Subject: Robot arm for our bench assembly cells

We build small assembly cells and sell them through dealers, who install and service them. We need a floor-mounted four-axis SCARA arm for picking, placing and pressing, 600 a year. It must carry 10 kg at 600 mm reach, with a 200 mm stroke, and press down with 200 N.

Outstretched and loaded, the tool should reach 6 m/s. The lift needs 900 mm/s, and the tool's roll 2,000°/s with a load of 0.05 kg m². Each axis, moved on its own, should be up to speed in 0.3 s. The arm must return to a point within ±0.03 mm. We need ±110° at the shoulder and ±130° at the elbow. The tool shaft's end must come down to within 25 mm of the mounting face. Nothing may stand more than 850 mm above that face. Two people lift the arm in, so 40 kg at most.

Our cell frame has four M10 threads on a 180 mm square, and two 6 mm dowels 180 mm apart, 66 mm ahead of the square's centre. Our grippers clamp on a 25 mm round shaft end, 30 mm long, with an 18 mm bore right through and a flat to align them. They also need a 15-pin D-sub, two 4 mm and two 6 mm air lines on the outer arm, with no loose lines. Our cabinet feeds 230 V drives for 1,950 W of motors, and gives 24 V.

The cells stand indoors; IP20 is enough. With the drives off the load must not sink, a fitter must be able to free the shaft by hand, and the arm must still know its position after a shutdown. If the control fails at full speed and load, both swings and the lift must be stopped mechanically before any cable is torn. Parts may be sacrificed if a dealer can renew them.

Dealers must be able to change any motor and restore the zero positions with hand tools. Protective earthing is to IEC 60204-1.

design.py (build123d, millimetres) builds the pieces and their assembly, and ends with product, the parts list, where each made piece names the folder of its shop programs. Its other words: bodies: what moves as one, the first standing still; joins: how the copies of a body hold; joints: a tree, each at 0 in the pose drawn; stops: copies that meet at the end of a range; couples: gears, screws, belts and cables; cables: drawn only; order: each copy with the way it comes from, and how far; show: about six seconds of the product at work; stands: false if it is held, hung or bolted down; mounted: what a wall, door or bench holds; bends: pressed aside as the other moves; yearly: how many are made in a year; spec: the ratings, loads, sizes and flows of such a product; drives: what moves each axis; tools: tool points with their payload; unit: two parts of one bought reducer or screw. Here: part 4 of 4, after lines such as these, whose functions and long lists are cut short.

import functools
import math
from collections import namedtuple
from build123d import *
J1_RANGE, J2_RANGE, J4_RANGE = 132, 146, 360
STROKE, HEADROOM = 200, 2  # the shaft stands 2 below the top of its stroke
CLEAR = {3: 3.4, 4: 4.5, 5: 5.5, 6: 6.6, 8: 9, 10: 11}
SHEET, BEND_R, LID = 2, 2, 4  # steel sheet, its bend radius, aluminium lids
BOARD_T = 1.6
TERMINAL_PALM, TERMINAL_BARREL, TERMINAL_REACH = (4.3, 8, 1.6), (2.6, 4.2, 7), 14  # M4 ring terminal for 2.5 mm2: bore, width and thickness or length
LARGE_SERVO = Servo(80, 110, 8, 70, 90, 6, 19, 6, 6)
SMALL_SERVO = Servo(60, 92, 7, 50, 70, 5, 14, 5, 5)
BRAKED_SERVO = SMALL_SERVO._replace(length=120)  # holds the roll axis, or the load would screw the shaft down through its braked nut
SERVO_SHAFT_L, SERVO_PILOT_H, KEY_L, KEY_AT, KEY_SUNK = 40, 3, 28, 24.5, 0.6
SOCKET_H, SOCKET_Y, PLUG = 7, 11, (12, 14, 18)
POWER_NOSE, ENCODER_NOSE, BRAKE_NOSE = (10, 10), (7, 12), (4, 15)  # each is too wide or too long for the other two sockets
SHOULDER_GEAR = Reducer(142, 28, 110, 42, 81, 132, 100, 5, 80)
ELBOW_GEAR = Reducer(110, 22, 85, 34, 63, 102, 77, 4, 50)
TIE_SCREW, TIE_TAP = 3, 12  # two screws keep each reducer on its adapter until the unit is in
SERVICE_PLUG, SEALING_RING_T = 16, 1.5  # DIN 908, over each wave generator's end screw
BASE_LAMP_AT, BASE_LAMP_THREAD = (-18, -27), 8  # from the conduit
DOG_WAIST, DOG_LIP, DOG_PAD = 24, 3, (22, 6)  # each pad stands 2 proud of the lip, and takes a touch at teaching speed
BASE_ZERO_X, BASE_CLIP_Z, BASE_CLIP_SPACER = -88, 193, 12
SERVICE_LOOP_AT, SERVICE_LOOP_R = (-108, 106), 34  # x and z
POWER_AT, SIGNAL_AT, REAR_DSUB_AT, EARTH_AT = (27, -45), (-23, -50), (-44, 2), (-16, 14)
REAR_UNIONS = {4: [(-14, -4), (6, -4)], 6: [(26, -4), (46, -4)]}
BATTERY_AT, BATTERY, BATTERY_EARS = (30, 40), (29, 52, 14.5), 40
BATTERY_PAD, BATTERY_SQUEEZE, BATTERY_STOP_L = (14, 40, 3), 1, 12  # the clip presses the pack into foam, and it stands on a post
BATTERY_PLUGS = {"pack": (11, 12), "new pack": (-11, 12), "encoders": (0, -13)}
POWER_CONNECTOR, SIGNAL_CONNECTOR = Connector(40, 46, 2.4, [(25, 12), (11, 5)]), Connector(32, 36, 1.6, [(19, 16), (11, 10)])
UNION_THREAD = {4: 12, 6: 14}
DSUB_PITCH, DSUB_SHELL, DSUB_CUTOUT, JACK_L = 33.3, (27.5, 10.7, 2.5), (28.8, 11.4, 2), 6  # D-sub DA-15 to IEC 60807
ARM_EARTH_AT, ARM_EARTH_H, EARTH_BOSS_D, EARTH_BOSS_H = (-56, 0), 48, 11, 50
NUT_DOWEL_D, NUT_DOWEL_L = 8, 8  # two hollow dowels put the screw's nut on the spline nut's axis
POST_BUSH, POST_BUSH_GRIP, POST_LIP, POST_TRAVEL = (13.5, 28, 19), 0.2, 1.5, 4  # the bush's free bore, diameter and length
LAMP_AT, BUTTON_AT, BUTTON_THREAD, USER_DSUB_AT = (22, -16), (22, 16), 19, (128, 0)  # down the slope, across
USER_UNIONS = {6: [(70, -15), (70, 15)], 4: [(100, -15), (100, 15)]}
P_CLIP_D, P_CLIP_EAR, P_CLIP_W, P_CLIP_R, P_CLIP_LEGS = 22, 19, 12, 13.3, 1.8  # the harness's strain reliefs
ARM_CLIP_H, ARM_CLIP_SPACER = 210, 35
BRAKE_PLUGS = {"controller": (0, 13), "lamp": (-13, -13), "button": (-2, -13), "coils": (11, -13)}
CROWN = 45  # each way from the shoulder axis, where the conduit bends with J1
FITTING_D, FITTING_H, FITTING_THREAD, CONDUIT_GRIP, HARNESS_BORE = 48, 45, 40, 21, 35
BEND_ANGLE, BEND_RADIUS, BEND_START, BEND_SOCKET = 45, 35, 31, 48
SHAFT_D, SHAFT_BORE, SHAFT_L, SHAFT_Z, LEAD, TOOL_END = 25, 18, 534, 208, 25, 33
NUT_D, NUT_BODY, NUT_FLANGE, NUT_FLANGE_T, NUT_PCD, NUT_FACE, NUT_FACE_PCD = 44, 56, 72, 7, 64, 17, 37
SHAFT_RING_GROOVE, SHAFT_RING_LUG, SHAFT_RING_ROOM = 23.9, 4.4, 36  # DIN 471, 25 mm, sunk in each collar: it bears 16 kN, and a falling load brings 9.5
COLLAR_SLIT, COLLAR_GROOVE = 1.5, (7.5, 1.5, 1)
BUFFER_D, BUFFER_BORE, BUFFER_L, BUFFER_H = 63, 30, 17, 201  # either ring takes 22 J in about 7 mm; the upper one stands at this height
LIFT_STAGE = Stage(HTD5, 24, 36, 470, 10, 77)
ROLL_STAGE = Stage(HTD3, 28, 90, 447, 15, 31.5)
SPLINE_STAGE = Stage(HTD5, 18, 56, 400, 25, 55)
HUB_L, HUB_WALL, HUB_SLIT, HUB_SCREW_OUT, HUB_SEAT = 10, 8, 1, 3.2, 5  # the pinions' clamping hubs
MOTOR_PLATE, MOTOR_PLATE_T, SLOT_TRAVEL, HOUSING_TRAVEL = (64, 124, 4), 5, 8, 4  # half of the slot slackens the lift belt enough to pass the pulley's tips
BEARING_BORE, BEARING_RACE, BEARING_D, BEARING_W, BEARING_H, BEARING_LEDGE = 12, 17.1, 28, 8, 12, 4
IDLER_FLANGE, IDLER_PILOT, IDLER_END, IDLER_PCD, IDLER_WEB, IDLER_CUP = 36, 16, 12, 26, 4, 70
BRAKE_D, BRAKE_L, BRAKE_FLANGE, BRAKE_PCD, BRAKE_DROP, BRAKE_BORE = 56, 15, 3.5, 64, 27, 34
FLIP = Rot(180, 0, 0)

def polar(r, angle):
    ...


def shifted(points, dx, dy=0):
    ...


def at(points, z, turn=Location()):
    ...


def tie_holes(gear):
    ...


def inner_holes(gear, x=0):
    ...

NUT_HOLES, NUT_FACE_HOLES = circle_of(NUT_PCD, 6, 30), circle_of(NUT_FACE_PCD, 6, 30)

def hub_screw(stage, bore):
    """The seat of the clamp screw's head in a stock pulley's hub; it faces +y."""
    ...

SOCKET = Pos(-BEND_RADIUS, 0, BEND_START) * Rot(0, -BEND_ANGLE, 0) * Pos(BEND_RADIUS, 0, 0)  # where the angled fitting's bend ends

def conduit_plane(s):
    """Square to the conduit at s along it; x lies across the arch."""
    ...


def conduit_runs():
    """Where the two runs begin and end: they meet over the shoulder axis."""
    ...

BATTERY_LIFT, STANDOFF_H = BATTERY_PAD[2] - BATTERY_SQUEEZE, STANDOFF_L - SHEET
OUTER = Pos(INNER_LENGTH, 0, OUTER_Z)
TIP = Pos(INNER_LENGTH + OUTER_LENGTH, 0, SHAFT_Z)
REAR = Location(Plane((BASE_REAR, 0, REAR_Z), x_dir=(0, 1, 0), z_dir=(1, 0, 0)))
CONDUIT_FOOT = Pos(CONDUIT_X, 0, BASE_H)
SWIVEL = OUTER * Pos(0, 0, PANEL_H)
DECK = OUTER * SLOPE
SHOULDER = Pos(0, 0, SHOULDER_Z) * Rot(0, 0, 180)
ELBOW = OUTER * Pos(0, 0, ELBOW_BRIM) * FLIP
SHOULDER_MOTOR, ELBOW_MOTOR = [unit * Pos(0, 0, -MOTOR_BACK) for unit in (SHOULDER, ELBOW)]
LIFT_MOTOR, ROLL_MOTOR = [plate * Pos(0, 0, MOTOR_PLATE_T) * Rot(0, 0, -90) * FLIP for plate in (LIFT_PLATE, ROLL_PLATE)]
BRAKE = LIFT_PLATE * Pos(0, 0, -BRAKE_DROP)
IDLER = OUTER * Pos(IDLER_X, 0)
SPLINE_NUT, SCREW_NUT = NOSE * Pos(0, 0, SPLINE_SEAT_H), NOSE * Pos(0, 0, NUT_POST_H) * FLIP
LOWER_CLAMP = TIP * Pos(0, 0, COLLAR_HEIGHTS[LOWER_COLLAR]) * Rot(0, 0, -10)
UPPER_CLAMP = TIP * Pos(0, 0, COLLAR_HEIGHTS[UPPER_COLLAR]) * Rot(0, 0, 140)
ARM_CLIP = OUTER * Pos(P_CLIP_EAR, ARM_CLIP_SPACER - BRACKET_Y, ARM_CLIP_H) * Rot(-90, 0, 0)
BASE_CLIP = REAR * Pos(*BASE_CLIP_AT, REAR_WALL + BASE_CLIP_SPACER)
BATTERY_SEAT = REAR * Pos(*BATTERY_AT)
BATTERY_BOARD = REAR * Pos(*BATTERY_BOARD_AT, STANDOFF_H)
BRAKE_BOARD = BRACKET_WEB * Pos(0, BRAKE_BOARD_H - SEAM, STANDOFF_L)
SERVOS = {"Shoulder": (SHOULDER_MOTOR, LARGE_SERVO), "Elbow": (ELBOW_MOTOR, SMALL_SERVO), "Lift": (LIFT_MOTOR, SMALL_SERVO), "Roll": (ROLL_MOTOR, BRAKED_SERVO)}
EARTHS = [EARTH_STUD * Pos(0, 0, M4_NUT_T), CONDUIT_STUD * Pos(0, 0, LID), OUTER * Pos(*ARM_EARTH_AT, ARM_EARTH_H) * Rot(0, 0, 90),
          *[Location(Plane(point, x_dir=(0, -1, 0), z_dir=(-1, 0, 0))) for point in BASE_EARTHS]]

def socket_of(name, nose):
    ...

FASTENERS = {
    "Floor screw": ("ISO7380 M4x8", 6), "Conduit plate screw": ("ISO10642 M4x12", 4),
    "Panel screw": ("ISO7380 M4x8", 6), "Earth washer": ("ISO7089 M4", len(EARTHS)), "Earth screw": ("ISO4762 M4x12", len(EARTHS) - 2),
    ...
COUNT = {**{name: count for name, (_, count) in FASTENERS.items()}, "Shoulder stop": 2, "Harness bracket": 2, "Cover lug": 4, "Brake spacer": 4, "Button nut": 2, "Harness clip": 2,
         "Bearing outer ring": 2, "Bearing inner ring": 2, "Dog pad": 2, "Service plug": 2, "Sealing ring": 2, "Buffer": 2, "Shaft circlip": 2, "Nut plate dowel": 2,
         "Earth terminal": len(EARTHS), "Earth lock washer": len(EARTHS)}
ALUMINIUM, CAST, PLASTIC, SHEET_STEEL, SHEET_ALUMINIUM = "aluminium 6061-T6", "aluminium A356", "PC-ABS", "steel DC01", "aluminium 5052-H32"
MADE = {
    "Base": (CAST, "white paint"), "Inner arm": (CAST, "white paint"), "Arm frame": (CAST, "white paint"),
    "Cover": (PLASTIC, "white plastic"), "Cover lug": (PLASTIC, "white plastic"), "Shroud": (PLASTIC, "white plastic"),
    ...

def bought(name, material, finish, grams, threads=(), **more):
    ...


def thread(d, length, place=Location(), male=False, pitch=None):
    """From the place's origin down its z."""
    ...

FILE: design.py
def lock_nut(d, pitch, across, height, grams, material="brass", finish="nickel"):
    return bought(f"thin panel nut M{d}x{pitch}, hexagon {across}, {height} thick", material, finish, grams, [thread(d, height, Pos(0, 0, height), pitch=pitch)])


def servo_parts(joint, servo, rating, case, rotor, option=""):
    name = f"AC servo motor {rating}, {servo.side} mm flange, shaft {servo.shaft} x {SERVO_SHAFT_L}, 3000 rpm rated and 6000 top, with absolute encoder{option}"
    return {f"{joint} servo": bought(name, "aluminium", "black paint", case),
            f"{joint} rotor": bought(name, "steel", "bright steel", rotor, [thread(servo.end_screw, 12, Pos(0, 0, SERVO_SHAFT_L))])}


def reducer_parts(joint, gear, size, torque, grams):
    name = f"strain wave reducer, hat type unit {size} with crossed roller bearing, {gear.ratio} to 1, {torque} N m"
    return {f"{joint} flexspline": bought(name, "alloy steel", "grey steel", grams[0], [thread(TIE_SCREW, TIE_TAP, p) for p in at(tie_holes(gear), 0, FLIP)]),
            f"{joint} circular spline": bought(name, "bearing steel", "bright steel", grams[1], [thread(gear.screw, 13, p) for p in at(inner_holes(gear), gear.height)]),
            f"{joint} wave generator": bought(name, "alloy steel", "bright steel", grams[2])}


def stage_parts(name, stage, bore, metal, pinion, belt):
    profile = f"HTD {stage.tooth.pitch}M"
    return {f"{name} pinion": bought(f"timing pulley {profile}, {stage.small} teeth, {stage.width} mm belt, bore {bore}, keyway, clamping hub", *metal, pinion,
                                     [thread(4, 10, hub_screw(stage, bore) * Pos(0, 0, -HUB_SEAT - COLLAR_SLIT / 2))]),
            f"{name} belt": bought(f"timing belt {profile}, {stage.width} wide, endless, {stage.length} long", "rubber", "black rubber", belt, flexible=True)}


BALL_SCREW = f"hollow ball screw spline shaft 25 x 25 with two {SHAFT_RING_GROOVE} end grooves and rotary ball screw nut"
BALL_SPLINE = "rotary ball spline nut 25 with support bearing"
SWIVEL_UNIT = "45 degree swivel flange fitting for corrugated conduit 42.5"
CONDUIT_UNIT = "corrugated conduit 42.5, one uncut length of 745 from fitting to fitting"
BRAKE_UNIT = "flat spring-applied brake 1 N m, 24 V 9 W, square hub, bore 14"
BEARING = "sealed angular contact ball bearing 7001, 12 x 28 x 8"  # paired back to back, for the overhung belt
NUT_THREADS = [thread(4, 10, place) for place in at(NUT_FACE_HOLES, NUT_FACE)]
BOUGHT = {
    **servo_parts("Shoulder", LARGE_SERVO, "230 V 750 W 2.4 N m", 1850, 500),
    **servo_parts("Elbow", SMALL_SERVO, "230 V 400 W 1.27 N m", 950, 250),
    **servo_parts("Lift", SMALL_SERVO, "230 V 400 W 1.27 N m", 950, 250),
    **servo_parts("Roll", BRAKED_SERVO, "230 V 400 W 1.27 N m", 1220, 280, " and 24 V holding brake"),
    **reducer_parts("Shoulder", SHOULDER_GEAR, 32, 118, (1400, 1150, 380)),
    **reducer_parts("Elbow", ELBOW_GEAR, 25, 39, (660, 540, 170)),
    **stage_parts("Lift", LIFT_STAGE, SMALL_SERVO.shaft, (ALUMINIUM, "aluminium"), 47, 17),
    **stage_parts("Roll", ROLL_STAGE, SMALL_SERVO.shaft, (ALUMINIUM, "aluminium"), 31, 17),
    **stage_parts("Spline", SPLINE_STAGE, IDLER_END, ("steel C45", "blackened steel"), 125, 36),
    "Shaft": bought(BALL_SCREW, "bearing steel", "bright steel", 930),
    "Screw nut": bought(BALL_SCREW, "bearing steel", "grey steel", 520, NUT_THREADS),
    "Screw nut ring": bought(BALL_SCREW, "bearing steel", "bright steel", 260),
    "Spline nut": bought(BALL_SPLINE, "bearing steel", "grey steel", 640, NUT_THREADS),
    "Spline nut ring": bought(BALL_SPLINE, "bearing steel", "bright steel", 260),
    "Brake": bought(BRAKE_UNIT, "mild steel S235", "zinc steel", 200),
    "Brake disc": bought(BRAKE_UNIT, "steel disc with linings", "black linings", 14),
    "Brake hub": bought(BRAKE_UNIT, "steel C45", "bright steel", 17),
    **{name: bought("large or penny washer M5, 20 x 1.2, zinc steel", "steel", "zinc steel", 2.7) for name in ("Brake washer", "Post washer")},
    "Post bush": bought(f"urethane buffer tube {POST_BUSH[1]} x {POST_BUSH[0]}, 90 Shore A, cut to {POST_BUSH[2]}", "polyurethane rubber", "light grey plastic", 10.5),
    "Buffer": bought(f"urethane buffer ring {BUFFER_D} x {BUFFER_BORE} x {BUFFER_L}, 80 Shore A", "polyurethane rubber", "white plastic", 49),
    "Dog pad": bought(f"urethane buffer strip {DOG_PAD[1]} thick, 90 Shore A, cut to {DOG_PAD[0]}", "polyurethane rubber", "light grey plastic", 0.7),
    "Service plug": bought("screw plug DIN908 M16x1.5, steel, hexagon socket 8", "steel", "zinc steel", 23, [thread(SERVICE_PLUG, 12, male=True)]),
    "Sealing ring": bought("flat sealing ring DIN 7603 16 x 20 x 1.5, copper, for M16", "copper", "copper", 1.4),
    "Bearing outer ring": bought(BEARING, "bearing steel", "bright steel", 15),
    "Bearing inner ring": bought(BEARING, "bearing steel", "bright steel", 7),
    "Brake spacer": bought(f"round spacer M4 x {BRAKE_DROP}, plain, outside 7", "steel", "zinc steel", 5),
    "Shoulder seal": bought("rotary shaft seal 35 x 52 x 7, type A, NBR", "rubber NBR", "black rubber", 12),
    "Elbow seal": bought("rotary shaft seal 25 x 40 x 7, type A, NBR", "rubber NBR", "black rubber", 8),
    "Shoulder key": bought("parallel key DIN6885 A 6 x 6 x 28", "steel C45", "bright steel", 7.5),
    "Motor key": bought("parallel key DIN6885 A 5 x 5 x 28", "steel C45", "bright steel", 5.3),
    "Countershaft key": bought("parallel key DIN6885 A 4 x 4 x 20", "steel C45", "bright steel", 2.4),
    "Countershaft washer": bought("large washer ISO7093 M5, 15 x 1", "steel", "zinc steel", 1.2),
    "Circlip": bought("bore circlip DIN 472 28 x 1.2, groove 29.4 x 1.3", "spring steel", "blackened spring steel", 1.8, flexible=True),
    "Shaft circlip": bought("shaft circlip DIN 471 25 x 1.2, groove 23.9 x 1.3", "spring steel", "blackened spring steel", 1.8, flexible=True),
    "Nut plate dowel": bought(f"hollow dowel {NUT_DOWEL_D} x {CLEAR[5]} x {NUT_DOWEL_L}, ground", "steel", "bright steel", 1.6),
    "Earth terminal": bought("bare ring terminal 2.5 mm2, M4", "copper, tinned", "tin", 1.2),
    "Earth lock washer": bought("spring lock washer M4, DIN 127 B, 4.1 x 7.6 x 0.9", "spring steel", "zinc steel", 0.2),
    "Harness clip": bought(f"rubber-lined steel P-clip for a {P_CLIP_D} mm bundle, M5", "zinc steel", "black rubber", 10.5),
    "Harness spacer": bought(f"aluminium round spacer M5 x {ARM_CLIP_SPACER}, plain, outside 10", "aluminium", "aluminium", 5.3),
    "Base clip spacer": bought(f"aluminium round spacer M5 x {BASE_CLIP_SPACER}, plain, outside 10", "aluminium", "aluminium", 1.8),
    "Motor plug": bought("keyed servo power plug, 4 poles, 250 V 15 A", "PA6", "orange plastic", 6),
    "Encoder plug": bought("keyed servo encoder plug, 7 poles, 30 V 1 A", "PA6", "green plastic", 5),
    "Brake plug": bought("keyed servo brake plug, 2 poles, 24 V 1 A", "PA6", "grey plastic", 4),
    "Lower conduit": bought(CONDUIT_UNIT, "PA6", "#1c1c1c plastic", 85, flexible=True),
    "Upper conduit": bought(CONDUIT_UNIT, "PA6", "#1c1c1c plastic", 40, flexible=True),
    "Straight fitting": bought("straight fitting M40 x 1.5 for corrugated conduit 42.5", "PA6", "#1c1c1c plastic", 35, [thread(FITTING_THREAD, 10, male=True, pitch=1.5)]),
    "Fitting nut": lock_nut(FITTING_THREAD, 1.5, 46, 5, 4, "PA6", "black plastic"),
    "Swivel flange": bought(SWIVEL_UNIT, "PA6", "#1c1c1c plastic", 55),
    "Angled fitting": bought(SWIVEL_UNIT, "PA6", "#1c1c1c plastic", 120),
    "Power connector": bought("circular power connector M40, 17 pins, 500 V 25 A", "zinc", "nickel", 130, [thread(POWER_CONNECTOR.thread, 12, male=True, pitch=1.5)]),
    "Power connector nut": lock_nut(POWER_CONNECTOR.thread, 1.5, POWER_CONNECTOR.nut, 4, 19),
    "Signal connector": bought("circular signal connector M32, 26 pins", "zinc", "nickel", 70, [thread(SIGNAL_CONNECTOR.thread, 12, male=True, pitch=1.5)]),
    "Connector nut": lock_nut(SIGNAL_CONNECTOR.thread, 1.5, SIGNAL_CONNECTOR.nut, 4, 11),
    "User connector": bought("D-sub socket DA-15, 15 pins", "steel", "nickel", 10),
    "Jack screw": bought(f"D-sub jack screw M3 x {JACK_L}", "brass", "nickel", 1, [thread(3, JACK_L, male=True)]),
    "Small union": bought("push-in bulkhead union for 4 mm tube, M12 x 1", "brass", "nickel", 18, [thread(UNION_THREAD[4], 11, male=True, pitch=1)]),
    "Small union nut": lock_nut(UNION_THREAD[4], 1, 14, 2, 1),
    "Large union": bought("push-in bulkhead union for 6 mm tube, M14 x 1", "brass", "nickel", 24, [thread(UNION_THREAD[6], 11, male=True, pitch=1)]),
    "Large union nut": lock_nut(UNION_THREAD[6], 1, 17, 2.5, 2),
    "Power lamp": bought("indicator lamp 24 V 0.3 W, M8", "PC", "white plastic", 5, [thread(BASE_LAMP_THREAD, 18, male=True, pitch=0.75)]),
    "Power lamp nut": lock_nut(BASE_LAMP_THREAD, 0.75, 10, 2, 0.6),
    "Servo lamp": bought("indicator lamp 24 V 0.5 W, M19, metal", "stainless steel", "chrome", 20, [thread(BUTTON_THREAD, 18, male=True, pitch=1)]),
    "Brake button": bought("momentary push button switch 24 V 2 A, M19, metal", "stainless steel", "chrome", 25, [thread(BUTTON_THREAD, 14, male=True, pitch=1)]),
    "Button nut": lock_nut(BUTTON_THREAD, 1, 22, 3, 3),
    "Battery": bought("primary battery pack 3.6 V, two ER14505 cells with lead and plug", "PVC", "blue plastic", 42),
    "Battery clip": bought("saddle clip for two AA cells", "spring steel", "zinc steel", 8),
    "Battery pad": bought(f"self-adhesive foam strip {BATTERY_PAD[0]} x {BATTERY_PAD[2]}, cut to {BATTERY_PAD[1]}", "foam", "black rubber", 0.3),
}


def every(*names):
    return [f"{name}-{k + 1}" for name in names for k in range(COUNT.get(name, 1))]


def some(name, first, last):
    return [f"{name}-{k}" for k in range(first, last + 1)]


# ======== Cables
X, Y, Z = (1, 0, 0), (0, 1, 0), (0, 0, 1)
ABOVE, BELOW, BEHIND, NEAR = Z, (0, 0, -1), (-1, 0, 0), (0, -1, 0)


def toward(frame, way=Z):
    return [round(v, 4) for v in (frame * Pos(*way)).position - frame.position]


def spot(body, frame, point, way):
    return [body, [round(v, 2) for v in (frame * Pos(*point)).position], toward(frame, way)]


def in_base(point, way, frame=Location()):
    return spot("base", frame, point, way)


def in_arm(point, way, frame=OUTER):
    return spot("outer arm", frame, point, way)


def cable(d, finish, *through):
    return {"d": d, "finish": finish, "through": list(through)}


def along_conduit(point):
    """Points up the lower run to the crown, and points down the upper run from it."""
    (foot, crown), (_, end) = conduit_runs()
    return [[spot(body, Location(conduit_plane(first + (last - first) * k / steps)), point, Z) for k in range(steps + 1)]
            for body, first, last, steps in (("base", foot, crown - CROWN, 7), ("swivel", crown + CROWN, end, 4))]


def service_loop(first, last, inward=0, angles=(-90, 0, 60)):
    """Forward, up and back, drifting across from first to last. With it the rear panel comes out 130 mm with every line on, for the battery and at assembly."""
    ways = [(shifted([polar(SERVICE_LOOP_R - inward, angle)], *SERVICE_LOOP_AT)[0], polar(1, angle + 90)) for angle in angles]
    drifts = [((first + last) / 2, (last - first) / 140), (last, 0), (last, 0)]
    return [in_base((x, y, z), (dx, dy, dz)) for ((x, z), (dx, dz)), (y, dy) in zip(ways, drifts)]


def through_conduit(place):
    """Through both clips and the conduit, at its place in the bundle. The thirteen lines pack to the clips' bore."""
    x, y = place
    lower, upper = along_conduit((y, x, 0))
    through_base_clip = [in_base((y - P_CLIP_EAR, side * P_CLIP_W / 2, P_CLIP_R - x), Y, BASE_CLIP) for side in (-1, 1)]
    through_arm_clip = [in_arm((x - P_CLIP_EAR, side * P_CLIP_W / 2, P_CLIP_R + y), Y, ARM_CLIP) for side in (-1, 1)]
    return [*through_base_clip, *lower, *upper, spot("swivel", SWIVEL * SOCKET, (x, y, 0), BELOW), spot("swivel", SWIVEL, (x, y, BEND_START), BELOW), *through_arm_clip]


def harness(d, finish, place, start, *end):
    """From the rear panel to its end in the outer arm."""
    return cable(d, finish, in_base(start, Z, REAR), *service_loop(start[0], place[1], place[0]), *through_conduit(place), *end)


def pin(connector, angle):
    """On the back of a circular connector."""
    return *shifted([polar(10, angle)], *connector)[0], 18 - SHEET


def plug_end(name, nose, short=0):
    return spot("base" if name == "Shoulder" else "outer arm", socket_of(name, nose), (PLUG[0] / 2, 0, -PLUG[2] / 2 - short), Z)


def plug_side(name, nose):
    return in_arm((PLUG[0] / 2, PLUG[1] / 2, 0), NEAR, socket_of(name, nose))


def under_motor(x, y):
    """The service loop of a shoulder cable, which turns back under its motor."""
    return [in_base((x, y, 34), X), in_base((x + 22, y, 56), Z), in_base((x, y, 78), BEHIND)]


def air_tube(d, k, place, dip):
    return harness(d, "blue plastic", place, (*REAR_UNIONS[d][k], 14 - SHEET), in_arm(dip, X), in_arm((*USER_UNIONS[d][k], -14), Z, DECK))


def terminal(k, way):
    """The barrel of an earth terminal, which its wire leaves along X."""
    return spot("outer arm" if k == 3 else "base", EARTHS[k - 1], (TERMINAL_REACH, 0, TERMINAL_BARREL[1] / 2), way)


def board_plug(body, board, point, way):
    return spot(body, board, (*point, BOARD_T), way)


POWER, ENCODER, LEAD_WIRE, EARTH_WIRE = "orange rubber", "green rubber", "grey rubber", "yellow rubber"
CABLES = [
    cable(HARNESS_BORE, "#1c1c1c plastic", along_conduit((0, 0, 0))[0][-1], along_conduit((0, 0, 0))[1][0]),
    cable(6, POWER, in_base(pin(POWER_AT, -60), Z, REAR), *under_motor(-20, SOCKET_Y), plug_end("Shoulder", POWER_NOSE, 62), plug_end("Shoulder", POWER_NOSE)),
    cable(5, ENCODER, in_base(pin(SIGNAL_AT, -60), Z, REAR), *under_motor(-10, -SOCKET_Y), plug_end("Shoulder", ENCODER_NOSE)),
    harness(6, POWER, (-6.5, 4.6), pin(POWER_AT, 0), plug_end("Elbow", POWER_NOSE, 70), plug_end("Elbow", POWER_NOSE)),
    harness(5, ENCODER, (-1, 3.9), pin(SIGNAL_AT, 0), plug_end("Elbow", ENCODER_NOSE, 8), plug_end("Elbow", ENCODER_NOSE)),
    harness(6, POWER, (-2.8, -7.4), pin(POWER_AT, 180), in_arm((45, -41, 140), (0.7, -0.2, -0.7)), in_arm((105, -57, 122), X), plug_side("Lift", POWER_NOSE)),
    harness(5, ENCODER, (-7.4, -4.2), pin(SIGNAL_AT, 180), in_arm((28, -39, 175), X), in_arm((95, -56, 172), X), plug_side("Lift", ENCODER_NOSE)),
    harness(6, POWER, (1.7, -0.9), pin(POWER_AT, 120), in_arm((52, -30, 160), (0.7, -0.3, -0.65)), in_arm((88, -43, 136), (0.8, 0, -0.6)), plug_end("Roll", POWER_NOSE, 18), plug_end("Roll", POWER_NOSE)),
    harness(5, ENCODER, (-3.8, -0.5), pin(SIGNAL_AT, 240), in_arm((45, -30, 185), X), plug_end("Roll", ENCODER_NOSE)),
    harness(4, LEAD_WIRE, (-3.1, 8.4), pin(SIGNAL_AT, 60), board_plug("outer arm", BRAKE_BOARD, BRAKE_PLUGS["controller"], BELOW)),
    harness(6, LEAD_WIRE, (8, 0.3), (*REAR_DSUB_AT, 14 - SHEET), in_arm((48, 0, 179), X), in_arm((USER_DSUB_AT[0] - 4.7, 0, -9), X, DECK)),
    air_tube(6, 0, (5.9, -5.4), (75, -13, 179)), air_tube(6, 1, (5.4, 5.8), (75, 13, 179)),
    air_tube(4, 0, (2.1, -8.7), (95, -24, 175)), air_tube(4, 1, (1, 8.2), (95, 24, 175)),
    cable(3, EARTH_WIRE, in_base(pin(POWER_AT, 60), Z, REAR), *service_loop(32, 22, -8, (-90, 0, 90)), terminal(5, BEHIND)),
    cable(3, EARTH_WIRE, terminal(1, X), in_base((-150, 12, 120), X), in_base((-72, 34, 110), X), in_base((-60, 34, 122), Z), in_base((-72, 34, 134), BEHIND), in_base((-130, 20, 126), BEHIND), terminal(4, BEHIND)),
    cable(3, EARTH_WIRE, terminal(6, X), in_base((-133, 21, 156), X), in_base((-119, 10, 166), (0, -0.7, 0.7)), *through_conduit((-9.4, 1)),
          in_arm((-45, 25, 130), BELOW), in_arm((ARM_EARTH_AT[0] + 4, 27, 66), BELOW), terminal(3, BEHIND)),
    cable(3, EARTH_WIRE, terminal(2, X), in_base((-119, 27, 196), BELOW), in_base((-132, 20, 174), BEHIND), terminal(7, BEHIND)),
    cable(2, LEAD_WIRE, in_base(pin(SIGNAL_AT, 120), Z, REAR), *service_loop(-28, -22), in_base((*BASE_LAMP_AT, -18), Z, CONDUIT_FOOT)),
    cable(2, "red rubber", in_base((0, BATTERY[1] / 2, BATTERY_LIFT + BATTERY[2] / 2), Y, BATTERY_SEAT), in_base((10, 72, 22), BEHIND, REAR), board_plug("base", BATTERY_BOARD, BATTERY_PLUGS["pack"], BELOW)),
    cable(3, LEAD_WIRE, board_plug("base", BATTERY_BOARD, BATTERY_PLUGS["encoders"], Z), in_base((-28, -5, 34), NEAR, REAR), in_base((*SIGNAL_AT, 18 - SHEET), BELOW, REAR)),
    cable(3, LEAD_WIRE, board_plug("outer arm", BRAKE_BOARD, BRAKE_PLUGS["coils"], Z), in_arm((38, 28, 150), X), in_arm((70, 38, 148), X), in_arm((95, 40, 146), X), in_arm((127, 41, 80), BELOW),
          in_arm((*polar(BRAKE_D / 2, 143), -9), (*polar(1, -37), 0), BRAKE)),
    cable(3, LEAD_WIRE, board_plug("outer arm", BRAKE_BOARD, BRAKE_PLUGS["coils"], Z), in_arm((54, 0, 140), NEAR), in_arm((58, -26, 124), NEAR), plug_side("Roll", BRAKE_NOSE)),
    cable(3, LEAD_WIRE, board_plug("outer arm", BRAKE_BOARD, BRAKE_PLUGS["button"], Z), in_arm((30, 19, 157), X), in_arm((*BUTTON_AT, -26), Z, DECK)),
    cable(3, LEAD_WIRE, board_plug("outer arm", BRAKE_BOARD, BRAKE_PLUGS["lamp"], Z), in_arm((25, -4, 150), X), in_arm((*LAMP_AT, -18), Z, DECK)),
]


# ======== Order of assembly
def put(copies, way=None, travel=60):
    return {"put": copies, **({"from": list(way), "travel": travel} if way else {})}


def fit(name, way, travel=60):
    return put(every(name), way, travel)


def group(name, *steps):
    return {"group": name, "steps": list(steps)}


def belt_on(name):
    """The endless belt is slipped slack over its pinion's free end; its bolt tensions it before the clamp screws are tightened"""
    return {"put": every(name), "in_place": "threaded"}


def servo_and_reducer(joint, unit, key):
    out, back = toward(unit), toward(unit, BELOW)
    return [put(every(f"{joint} adapter")), fit(f"{joint} seal", out, 20), fit(f"{joint} brim O-ring", out, 20),
            put(every(f"{joint} flexspline", f"{joint} circular spline", f"{joint} wave generator"), out, 40), fit(f"{joint} tie screw", back, 30),
            group(f"{joint} motor", put(every(f"{joint} servo", f"{joint} rotor")), put([key], toward(unit, X), 12)),
            put([f"@{joint} motor"], back), fit(f"{joint} servo screw", back, 130),
            fit(f"{joint} end washer", out, 30), fit(f"{joint} end screw", out, 40), fit(f"{joint} spline O-ring", out, 10)]


def motor_on_plate(name, k, key):
    return [put([f"Motor plate-{k}"]), put(every(f"{name} servo", f"{name} rotor"), ABOVE), put(some("Servo screw", 4 * k - 3, 4 * k), ABOVE, 135),
            put([key], NEAR, 12), fit(f"{name} pinion", BELOW, 50), put([f"Hub screw-{k}"], BEHIND, 25), belt_on(f"{name} belt")]


def plate_screws(k):
    return [put(some("Plate washer", 4 * k - 3, 4 * k), ABOVE, 20), put(some("Plate screw", 4 * k - 3, 4 * k), ABOVE, 30)]


def tensioner(k):
    return [put([f"Tension nut-{k}"], BEHIND, 10), put([f"Tension bolt-{k}"], BEHIND, 30)]


def earth(k, fastener):
    return [put([copy], toward(EARTHS[k - 1]), 20) for copy in (f"Earth terminal-{k}", f"Earth washer-{k}", f"Earth lock washer-{k}", fastener)]


def plugs_in(k, way):
    return put([f"Motor plug-{k}", f"Encoder plug-{k}"], way, 8)


def service_plug(k, way):
    return [put([f"Sealing ring-{k}"], way, 70), put([f"Service plug-{k}"], way, 70)]

def unions_in(first, out, back):
    return [step for size in ("Small", "Large") for step in (put(some(f"{size} union", first, first + 1), out, 25), put(some(f"{size} union nut", first, first + 1), back, 20))]


DECK_UP, DECK_DOWN = toward(DECK), toward(DECK, BELOW)
LIFT_UNIT = [*motor_on_plate("Lift", 1, "Motor key-2"), fit("Brake hub", BELOW, 15), fit("Brake washer", BELOW, 10), fit("Brake end screw", BELOW, 20),
             fit("Brake spacer", BELOW, 40), put(every("Brake", "Brake disc"), BELOW, 25), fit("Brake screw", BELOW, 45)]
SLACK_LIFT = {copy: [SLOT_TRAVEL / 2, 0, 0] for step in LIFT_UNIT for copy in step["put"] if copy != "Lift belt-1"}
ORDER = [  # the screws of the reducers, motors, pulleys, stops and collars go in with threadlocker
    put(every("Base")), fit("Shoulder stop", ABOVE, 30),
    group("shoulder unit", *servo_and_reducer("Shoulder", SHOULDER, "Shoulder key-1")),
    put(["@shoulder unit"], ABOVE, 140), fit("Shoulder ring screw", ABOVE), plugs_in(1, BEHIND),
    *[step for k in range(4, len(EARTHS) + 1) for step in earth(k, f"Earth screw-{k - 2}")],
    fit("Base clip screw", BEHIND, 40), fit("Base clip spacer", X, 25), put(["Harness clip-2"], X, 15), put(["Harness nut-2"], X, 15),
    group("conduit foot", put(every("Conduit plate")), fit("Conduit plate stud", ABOVE, 15), fit("Straight fitting", ABOVE, 20), fit("Fitting nut", BELOW, 20),
          fit("Power lamp", ABOVE, 30), fit("Power lamp nut", BELOW, 25), *earth(2, "Earth nut-3")),
    put(["@conduit foot"], ABOVE, 30), fit("Conduit plate screw", ABOVE, 20),
    group("inner arm", put(every("Inner arm")), fit("Stop dog", BELOW, 20), fit("Dog screw", BELOW, 40), put(["Dog pad-1"], NEAR, 10), put(["Dog pad-2"], Y, 10)),
    put(["@inner arm"], ABOVE), fit("Shoulder spline screw", ABOVE), *service_plug(1, ABOVE), fit("Shoulder cap", ABOVE, 20), fit("Shoulder cap screw", ABOVE, 20),
    group("elbow unit", *servo_and_reducer("Elbow", ELBOW, "Motor key-1")),
    group("stop post", put(every("Post pin")), fit("Belly plate", BELOW, 30), fit("Stop post", BELOW, 30), fit("Post bush", BELOW, 30), fit("Post washer", BELOW, 10), fit("Stop post screw", BELOW, 20)),
    group("frame", put(every("Arm frame")), put(["@elbow unit"], BELOW, 150), fit("Elbow ring screw", BELOW), put(["@stop post"], BELOW, 50), fit("Belly screw", BELOW, 20)),
    put(["@frame"], ABOVE, 40), fit("Elbow spline screw", BELOW, 80), *service_plug(2, BELOW), fit("Elbow cap", BELOW, 40), fit("Elbow cap screw", BELOW, 40),
    put(every("Spline nut ring", "Spline nut"), ABOVE, 130), put(some("Nut ring screw", 1, 6), ABOVE, 80),
    group("countershaft", put(every("Bearing housing")), *[put([f"Bearing outer ring-{k}", f"Bearing inner ring-{k}"], ABOVE, 30) for k in (1, 2)], fit("Circlip", ABOVE, 10),
          fit("Countershaft", ABOVE, 30), fit("Countershaft washer", BELOW, 10), fit("Countershaft screw", BELOW, 20), fit("Counter pulley", ABOVE), fit("Counter pulley screw", ABOVE, 40),
          fit("Countershaft key", X, 10), fit("Spline pinion", ABOVE, 50), put(["Hub screw-3"], Y, 25), fit("Housing tension nut", X, 10), fit("Housing tension bolt", X, 30)),
    put(["@countershaft"], ABOVE, 100), fit("Spline pulley", ABOVE, 70), fit("Spline pulley screw", ABOVE),
    group("roll motor", *motor_on_plate("Roll", 2, "Motor key-3"), *tensioner(2)), put(["@roll motor"], ABOVE, 140), belt_on("Spline belt"),
    fit("Housing washer", ABOVE, 70), fit("Housing screw", ABOVE, 80), *plate_screws(2),
    group("lift motor", *LIFT_UNIT), put(["@lift motor"], ABOVE, 140), fit("Nut plate dowel", ABOVE, 15),
    group("screw", put(every("Screw nut ring", "Screw nut", "Shaft")), fit("Nut plate", ABOVE, 360), put(some("Nut ring screw", 7, 12), BELOW, 30),
          fit("Screw pulley", BELOW, 200), fit("Screw pulley screw", BELOW, 30)),
    # The lift motor stands slid forward, so the pulley enters a slack belt. The nut plate is doweled and screwed down before the belt is tensioned and the motor's plate clamped
    put(["@screw"], ABOVE, 210) | {"aside": SLACK_LIFT}, fit("Nut plate screw", ABOVE, 30), *tensioner(1), *plate_screws(1),
    fit("Stop sleeve", ABOVE, 340), fit("Sleeve screw", ABOVE, 110),
    plugs_in(2, X), plugs_in(3, NEAR), plugs_in(4, NEAR), fit("Brake plug", NEAR, 8), *earth(3, "Earth screw-1"),
    group("far bracket", put(["Harness bracket-1"]), put(["Bracket press nut-1", "Bracket press nut-3"], BELOW, 10), put(some("Standoff", 7, 10), Y, 15),
          fit("Brake board", NEAR, 15), put(some("Board screw", 5, 8), NEAR, 15)),
    group("near bracket", put(["Harness bracket-2"]), put(["Bracket press nut-2", "Bracket press nut-4"], BELOW, 10),
          fit("Harness screw", NEAR, 50), fit("Harness spacer", Y, 50), put(["Harness clip-1"], Y, 15), put(["Harness nut-1"], Y, 15)),
    put(["@far bracket"], ABOVE, 100), put(["@near bracket"], ABOVE, 100), fit("Bracket screw", ABOVE, 20),
    group("user panel", put(every("User panel")), fit("Panel press nut", BELOW, 10), put(every("Servo lamp", "Brake button"), DECK_UP, 35), fit("Button nut", DECK_DOWN, 35),
          *unions_in(3, DECK_UP, DECK_DOWN), put(["User connector-2"], DECK_UP, 25), put(some("Jack screw", 3, 4), DECK_UP, 15), put(some("Jack nut", 3, 4), DECK_DOWN, 15)),
    put(["@user panel"], ABOVE, 50), fit("User panel screw", ABOVE, 20),
    *[group(lug, put([insert]), put([lug], ABOVE, 10)) for lug, insert in zip(every("Cover lug"), every("Lug insert"))],  # the moulding press does this
    group("cover", put(every("Cover")), *[put([f"@{lug}"], BELOW, 25) for lug in every("Cover lug")]),
    put(["@cover"], ABOVE, 390), fit("Cover screw", BELOW, 80), fit("Deck screw", ABOVE, 25), put(["Buffer-2"], ABOVE, 250),
    put(every("Swivel flange", "Angled fitting"), ABOVE, 30), put(some("Swivel screw", 2, 3), ABOVE, 30),
    *[{"put": [f"Swivel screw-{k}"], "path": [[0, 0, 18], [0, side * 40, 0]]} for k, side in ((1, -1), (4, 1))],
    group("shroud", put(every("Shroud")), put(["Buffer-1"], ABOVE, 40)), put(["@shroud"], BELOW, 100), fit("Shroud screw", BELOW, 20),
    fit("Lower collar", BELOW), put(["Shaft circlip-1"], BELOW, 40), fit("Lower collar screw", toward(LOWER_CLAMP, NEAR), 40),
    fit("Upper collar", ABOVE, 30), put(["Shaft circlip-2"], ABOVE, 10), fit("Upper collar screw", toward(UPPER_CLAMP, NEAR), 45),
    fit("Lower conduit", ABOVE, 25), fit("Upper conduit", toward(SOCKET), 25),
    group("rear panel", put(every("Connector panel")), put(some("Standoff", 1, 6) + every("Battery stop"), BEHIND, 15),
          put(every("Power connector", "Signal connector"), BEHIND, 30), put(every("Power connector nut", "Connector nut"), X, 25),
          *unions_in(1, BEHIND, X), put(["User connector-1"], BEHIND, 25), put(some("Jack screw", 1, 2), BEHIND, 15), put(some("Jack nut", 1, 2), X, 15),
          fit("Earth stud", BEHIND, 20), put(["Earth nut-1"], X, 20), *earth(1, "Earth nut-2"),
          fit("Battery board", X, 20), put(some("Board screw", 1, 4), X, 15),
          fit("Battery pad", X, 20), fit("Battery", X, 20), fit("Battery clip", X, 25), fit("Clip screw", X, 20)),
    put(["@rear panel"], BEHIND, 40), fit("Panel screw", BEHIND, 20), fit("Floor plate", BELOW, 20), fit("Floor screw", BELOW, 20),
]


def hinge(name, on_body, moves, frame, limit=None):
    return {"name": name, "type": "hinge", "on": on_body, "moves": moves, "at": list(frame.position), "axis": list(Z), **({"range": [-limit, limit]} if limit else {})}


def joined(how, copies, other):
    return [[copy, other, how] for copy in copies]


product = {
    "name": "Four-axis SCARA robot, 600 mm, 10 kg",
    "yearly": 600,
    "pieces": {
        **{name: {"folder": name.lower().replace(" ", "_"), "material": material, "finish": finish} for name, (material, finish) in MADE.items()},
        **BOUGHT,
        **{name: {"bought": size} for name, (size, _) in FASTENERS.items()},
        "Deck screw": {"bought": FASTENERS["Deck screw"][0], "finish": "stainless steel"},
    },
    "bodies": {
        "base": every("Base"),
        "shoulder rotor": every("Shoulder rotor", "Shoulder key", "Shoulder wave generator", "Shoulder end washer", "Shoulder end screw"),
        "inner arm": every("Inner arm", "Shoulder circular spline", "Shoulder spline O-ring", "Shoulder spline screw", "Shoulder cap", "Shoulder cap screw", "Stop dog", "Dog screw",
                           "Dog pad", "Sealing ring", "Service plug",
                           "Elbow circular spline", "Elbow spline O-ring", "Elbow spline screw", "Elbow cap", "Elbow cap screw"),
        "outer arm": every("Arm frame", "Elbow adapter", "Elbow seal", "Elbow servo", "Elbow servo screw", "Elbow flexspline", "Elbow brim O-ring", "Elbow ring screw", "Elbow tie screw",
                           "Belly plate", "Belly screw", "Stop post", "Post pin", "Post bush", "Post washer", "Stop post screw",
                           "Shroud", "Shroud screw", "Plate washer", "Plate screw", "Tension bolt", "Tension nut", "Servo screw",
                           "Lift servo", "Lift belt", "Brake", "Brake spacer", "Brake screw", "Roll servo", "Roll belt", "Spline belt",
                           "Bearing housing", "Housing washer", "Housing screw", "Housing tension bolt", "Housing tension nut", "Bearing outer ring", "Circlip",
                           "Spline nut ring", "Screw nut ring", "Nut ring screw", "Nut plate", "Nut plate dowel", "Nut plate screw", "Stop sleeve", "Sleeve screw", "Buffer",
                           "Harness bracket", "Bracket screw", "Bracket press nut", "Harness spacer", "Harness screw",
                           "Brake board", "User panel", "Panel press nut", "User panel screw", "Servo lamp", "Brake button", "Button nut",
                           "Cover", "Cover lug", "Lug insert", "Cover screw", "Deck screw", "Swivel flange", "Swivel screw", "Brake plug")
        + some("Motor plate", 1, 2) + some("Motor plug", 2, 4) + some("Encoder plug", 2, 4) + some("Standoff", 7, 10) + some("Board screw", 5, 8)
        + ["User connector-2", "Earth terminal-3", "Earth washer-3", "Earth lock washer-3", "Earth screw-1", "Harness clip-1", "Harness nut-1"]
        + [copy for name in ("Small union", "Small union nut", "Large union", "Large union nut", "Jack screw", "Jack nut") for copy in some(name, 3, 4)],
        "elbow rotor": every("Elbow rotor", "Elbow wave generator", "Elbow end washer", "Elbow end screw") + ["Motor key-1"],
        "swivel": every("Angled fitting", "Upper conduit"),
        "lift rotor": every("Lift rotor", "Lift pinion", "Brake disc", "Brake hub", "Brake washer", "Brake end screw") + ["Motor key-2", "Hub screw-1"],
        "screw nut": every("Screw nut", "Screw pulley", "Screw pulley screw"),
        "roll rotor": every("Roll rotor", "Roll pinion") + ["Motor key-3", "Hub screw-2"],
        "countershaft": every("Countershaft", "Bearing inner ring", "Countershaft washer", "Countershaft screw", "Counter pulley", "Counter pulley screw", "Countershaft key", "Spline pinion") + ["Hub screw-3"],
        "spline nut": every("Spline nut", "Spline pulley", "Spline pulley screw"),
        "shaft": every("Shaft", "Lower collar", "Lower collar screw", "Upper collar", "Upper collar screw", "Shaft circlip"),
    },
    "joins": [
        ["Shoulder seal-1", "Shoulder adapter-1", "press"], ["Elbow seal-1", "Elbow adapter-1", "press"],
        *[[f"{plug}-{k + 1}", f"{name} servo-1", "press"] for k, name in enumerate(SERVOS) for plug in ("Motor plug", "Encoder plug")],  # each plug latches
        ["Brake plug-1", "Roll servo-1", "press"], ["Conduit plate stud-1", "Conduit plate-1", "press"], ["Post bush-1", "Stop post-1", "press"], ["Post bush-1", "Post pin-1", "press"],
        *joined("press", every("Bearing outer ring"), "Bearing housing-1"), *joined("press", every("Bearing inner ring"), "Countershaft-1"), ["Circlip-1", "Bearing housing-1", "snap"],
        *joined("press", some("Standoff", 1, 6) + every("Battery stop"), "Connector panel-1"), *joined("press", some("Standoff", 7, 10), "Harness bracket-1"),
        *[[f"Bracket press nut-{k + 1}", f"Harness bracket-{k % 2 + 1}", "press"] for k in range(4)], *joined("press", every("Panel press nut"), "User panel-1"),
        *joined("glue", every("Cover lug"), "Cover-1"), *[[lug, insert, "overmould"] for lug, insert in zip(every("Cover lug"), every("Lug insert"))],
        *joined("press", every("Shoulder stop"), "Base-1"), ["Buffer-1", "Shroud-1", "press"], ["Buffer-2", "Stop sleeve-1", "press"],
        *joined("glue", every("Dog pad"), "Stop dog-1"), ["Battery pad-1", "Connector panel-1", "glue"],
        ["Lift pinion-1", "Lift rotor-1", "clamp"], ["Roll pinion-1", "Roll rotor-1", "clamp"], ["Spline pinion-1", "Countershaft-1", "clamp"],
        *joined("clamp", every("Lower collar", "Upper collar"), "Shaft-1"), *joined("snap", every("Shaft circlip"), "Shaft-1"), ["Battery clip-1", "Battery-1", "clamp"],
        ["Lower conduit-1", "Straight fitting-1", "snap"], ["Upper conduit-1", "Angled fitting-1", "snap"],
    ],
    "joints": [
        hinge("J1", "base", "inner arm", SHOULDER * Pos(0, 0, 16), J1_RANGE),
        hinge("J1 rotor", "base", "shoulder rotor", SHOULDER_MOTOR),
        hinge("J2", "inner arm", "outer arm", ELBOW * Pos(0, 0, 13), J2_RANGE),
        hinge("J2 rotor", "outer arm", "elbow rotor", ELBOW_MOTOR),
        hinge("swivel", "outer arm", "swivel", SWIVEL * Pos(0, 0, 16), J2_RANGE),
        hinge("J4", "outer arm", "spline nut", SPLINE_NUT, J4_RANGE),
        hinge("countershaft", "outer arm", "countershaft", IDLER * Pos(0, 0, BEARING_H + BEARING_W)),
        hinge("J4 rotor", "outer arm", "roll rotor", ROLL_MOTOR),
        {"name": "J3", "type": "slide", "on": "spline nut", "moves": "shaft", "at": list(SPLINE_NUT.position), "axis": list(Z), "range": [HEADROOM - STROKE, HEADROOM]},
        hinge("screw nut", "outer arm", "screw nut", SCREW_NUT),
        hinge("J3 rotor", "outer arm", "lift rotor", LIFT_MOTOR),
    ],
    "bends": [["Upper conduit-1", "Lower conduit-1"]],  # one conduit, which bends along its whole length
    # Each collar meets its buffer 1 mm beyond its end of the stroke. The spline nut backs the lower buffer, the stop sleeve the upper
    "stops": [{"joint": "J3", "at": HEADROOM, "between": ["Lower collar-1", "Buffer-1"]}, {"joint": "J3", "at": HEADROOM - STROKE, "between": ["Upper collar-1", "Buffer-2"]}],
    "couples": [
        {"follows": "J1 rotor", "drive": "J1", "ratio": SHOULDER_GEAR.ratio + 1, "between": ["Shoulder wave generator-1", "Shoulder circular spline-1"], "unit": True},
        {"follows": "J2 rotor", "drive": "J2", "ratio": -ELBOW_GEAR.ratio - 1, "between": ["Elbow wave generator-1", "Elbow circular spline-1"], "unit": True},
        {"follows": "swivel", "drive": "J2", "ratio": -1, "cable": True},  # the conduit drags it round, and keeps it pointing at the base
        {"follows": "screw nut", "drive": "J3", "ratio": -360 / LEAD, "between": ["Screw nut-1", "Shaft-1"], "unit": True},  # it also turns one to one with J4
        {"follows": "J3 rotor", "drive": "screw nut", "between": ["Lift pinion-1", "Screw pulley-1"], "belt": "Lift belt-1"},
        {"follows": "countershaft", "drive": "J4", "between": ["Spline pinion-1", "Spline pulley-1"], "belt": "Spline belt-1"},
        {"follows": "J4 rotor", "drive": "countershaft", "between": ["Roll pinion-1", "Counter pulley-1"], "belt": "Roll belt-1"},
    ],
    "drives": [
        {"joint": "J1", "by": ["Shoulder servo-1", "Shoulder rotor-1"], "rated": 118, "peak": 300, "speed": 355},
        {"joint": "J2", "by": ["Elbow servo-1", "Elbow rotor-1"], "rated": 39, "peak": 98, "speed": 588},
        {"joint": "J3", "by": ["Lift servo-1", "Lift rotor-1"], "rated": 400, "peak": 1200, "speed": 1110, "brake": True, "with": "J4"},
        {"joint": "J4", "by": ["Roll servo-1", "Roll rotor-1"], "rated": 10, "peak": 20, "speed": 2410, "brake": True},  # the drive limits its current to the spline belt's 450 N
    ],
    "tools": [{"on": "Shaft-1", "at": list(TIP.position), "payload_kg": 10}],
    # The controller stands in a cabinet of its own, with the mains breaker; its two-channel stop circuit cuts all four drives and the brakes' output.
    # 230 V drives, power connector (17 pins, 500 V 25 A): J1 4.8 A, 14 A peak; J2, J3 and J4 2.8 A, 8.5 A peak; each by its orange 4 x 0.75 mm2 cable (J1 4 x 1.5).
    # Each motor has four pins, for U, V, W and its earth core; the pin beside the key takes the frame's earth wire.
    # 5 V 0.25 A from each drive's encoder input, signal connector (16 pins): each encoder by its green cable.
    # 3.6 V 0.2 mA from the battery, through the battery board's fuse: keeps the encoders' turn counts while the cabinet is off.
    # 24 V 1 A, signal connector (4 pins): the power lamp; and by the grey cable the brake board, where the brake output or the
    # release button feeds the lift's coil (0.38 A) and the roll servo's (0.3 A), and the lamp output feeds the servo lamp.
    # Power, encoder and brake leads each end in a plug of their own shape, which enters no other socket.
    # Earth, by yellow 2.5 mm2 wires: from the power connector to the base's ledge, and from there to the rear panel's stud, the conduit plate's stud
    # and the arm frame's boss. Each wire has its own terminal, on bare metal and under a lock washer, and no cover screw carries the bond.
    # The harness is gripped in a clip under the straight fitting and in one under the swivel, and twists over the length between them.
    # For the user: 15 wires of 1 A from D-sub to D-sub, and two 4 mm and two 6 mm air tubes of 6 bar.
    "cables": CABLES,
    "order": ORDER,
    "show": [
        {"move": {"J1": -55, "J2": 95}, "seconds": 1.1},
        {"move": {"J3": -180, "J4": 90}, "seconds": 0.7},
        {"move": {"J3": -10}, "seconds": 0.6},
        {"move": {"J1": 80, "J2": -70, "J4": -200}, "seconds": 1.5},
        {"move": {"J3": -190}, "seconds": 0.6},
        {"move": {"J3": 0}, "seconds": 0.6},
        {"move": {"J1": 0, "J2": 0, "J4": 0}, "seconds": 1},
    ],
    "stands": False,
    "mounted": ["Base-1"],
    "spec": {"grams": 35300,
             "volts": 230, "watts": 1950, "ip": 20, "loads": [{"on": "Shaft-1", "newtons": 200, "way": list(ABOVE), "at": list(TIP.position)}]},
}
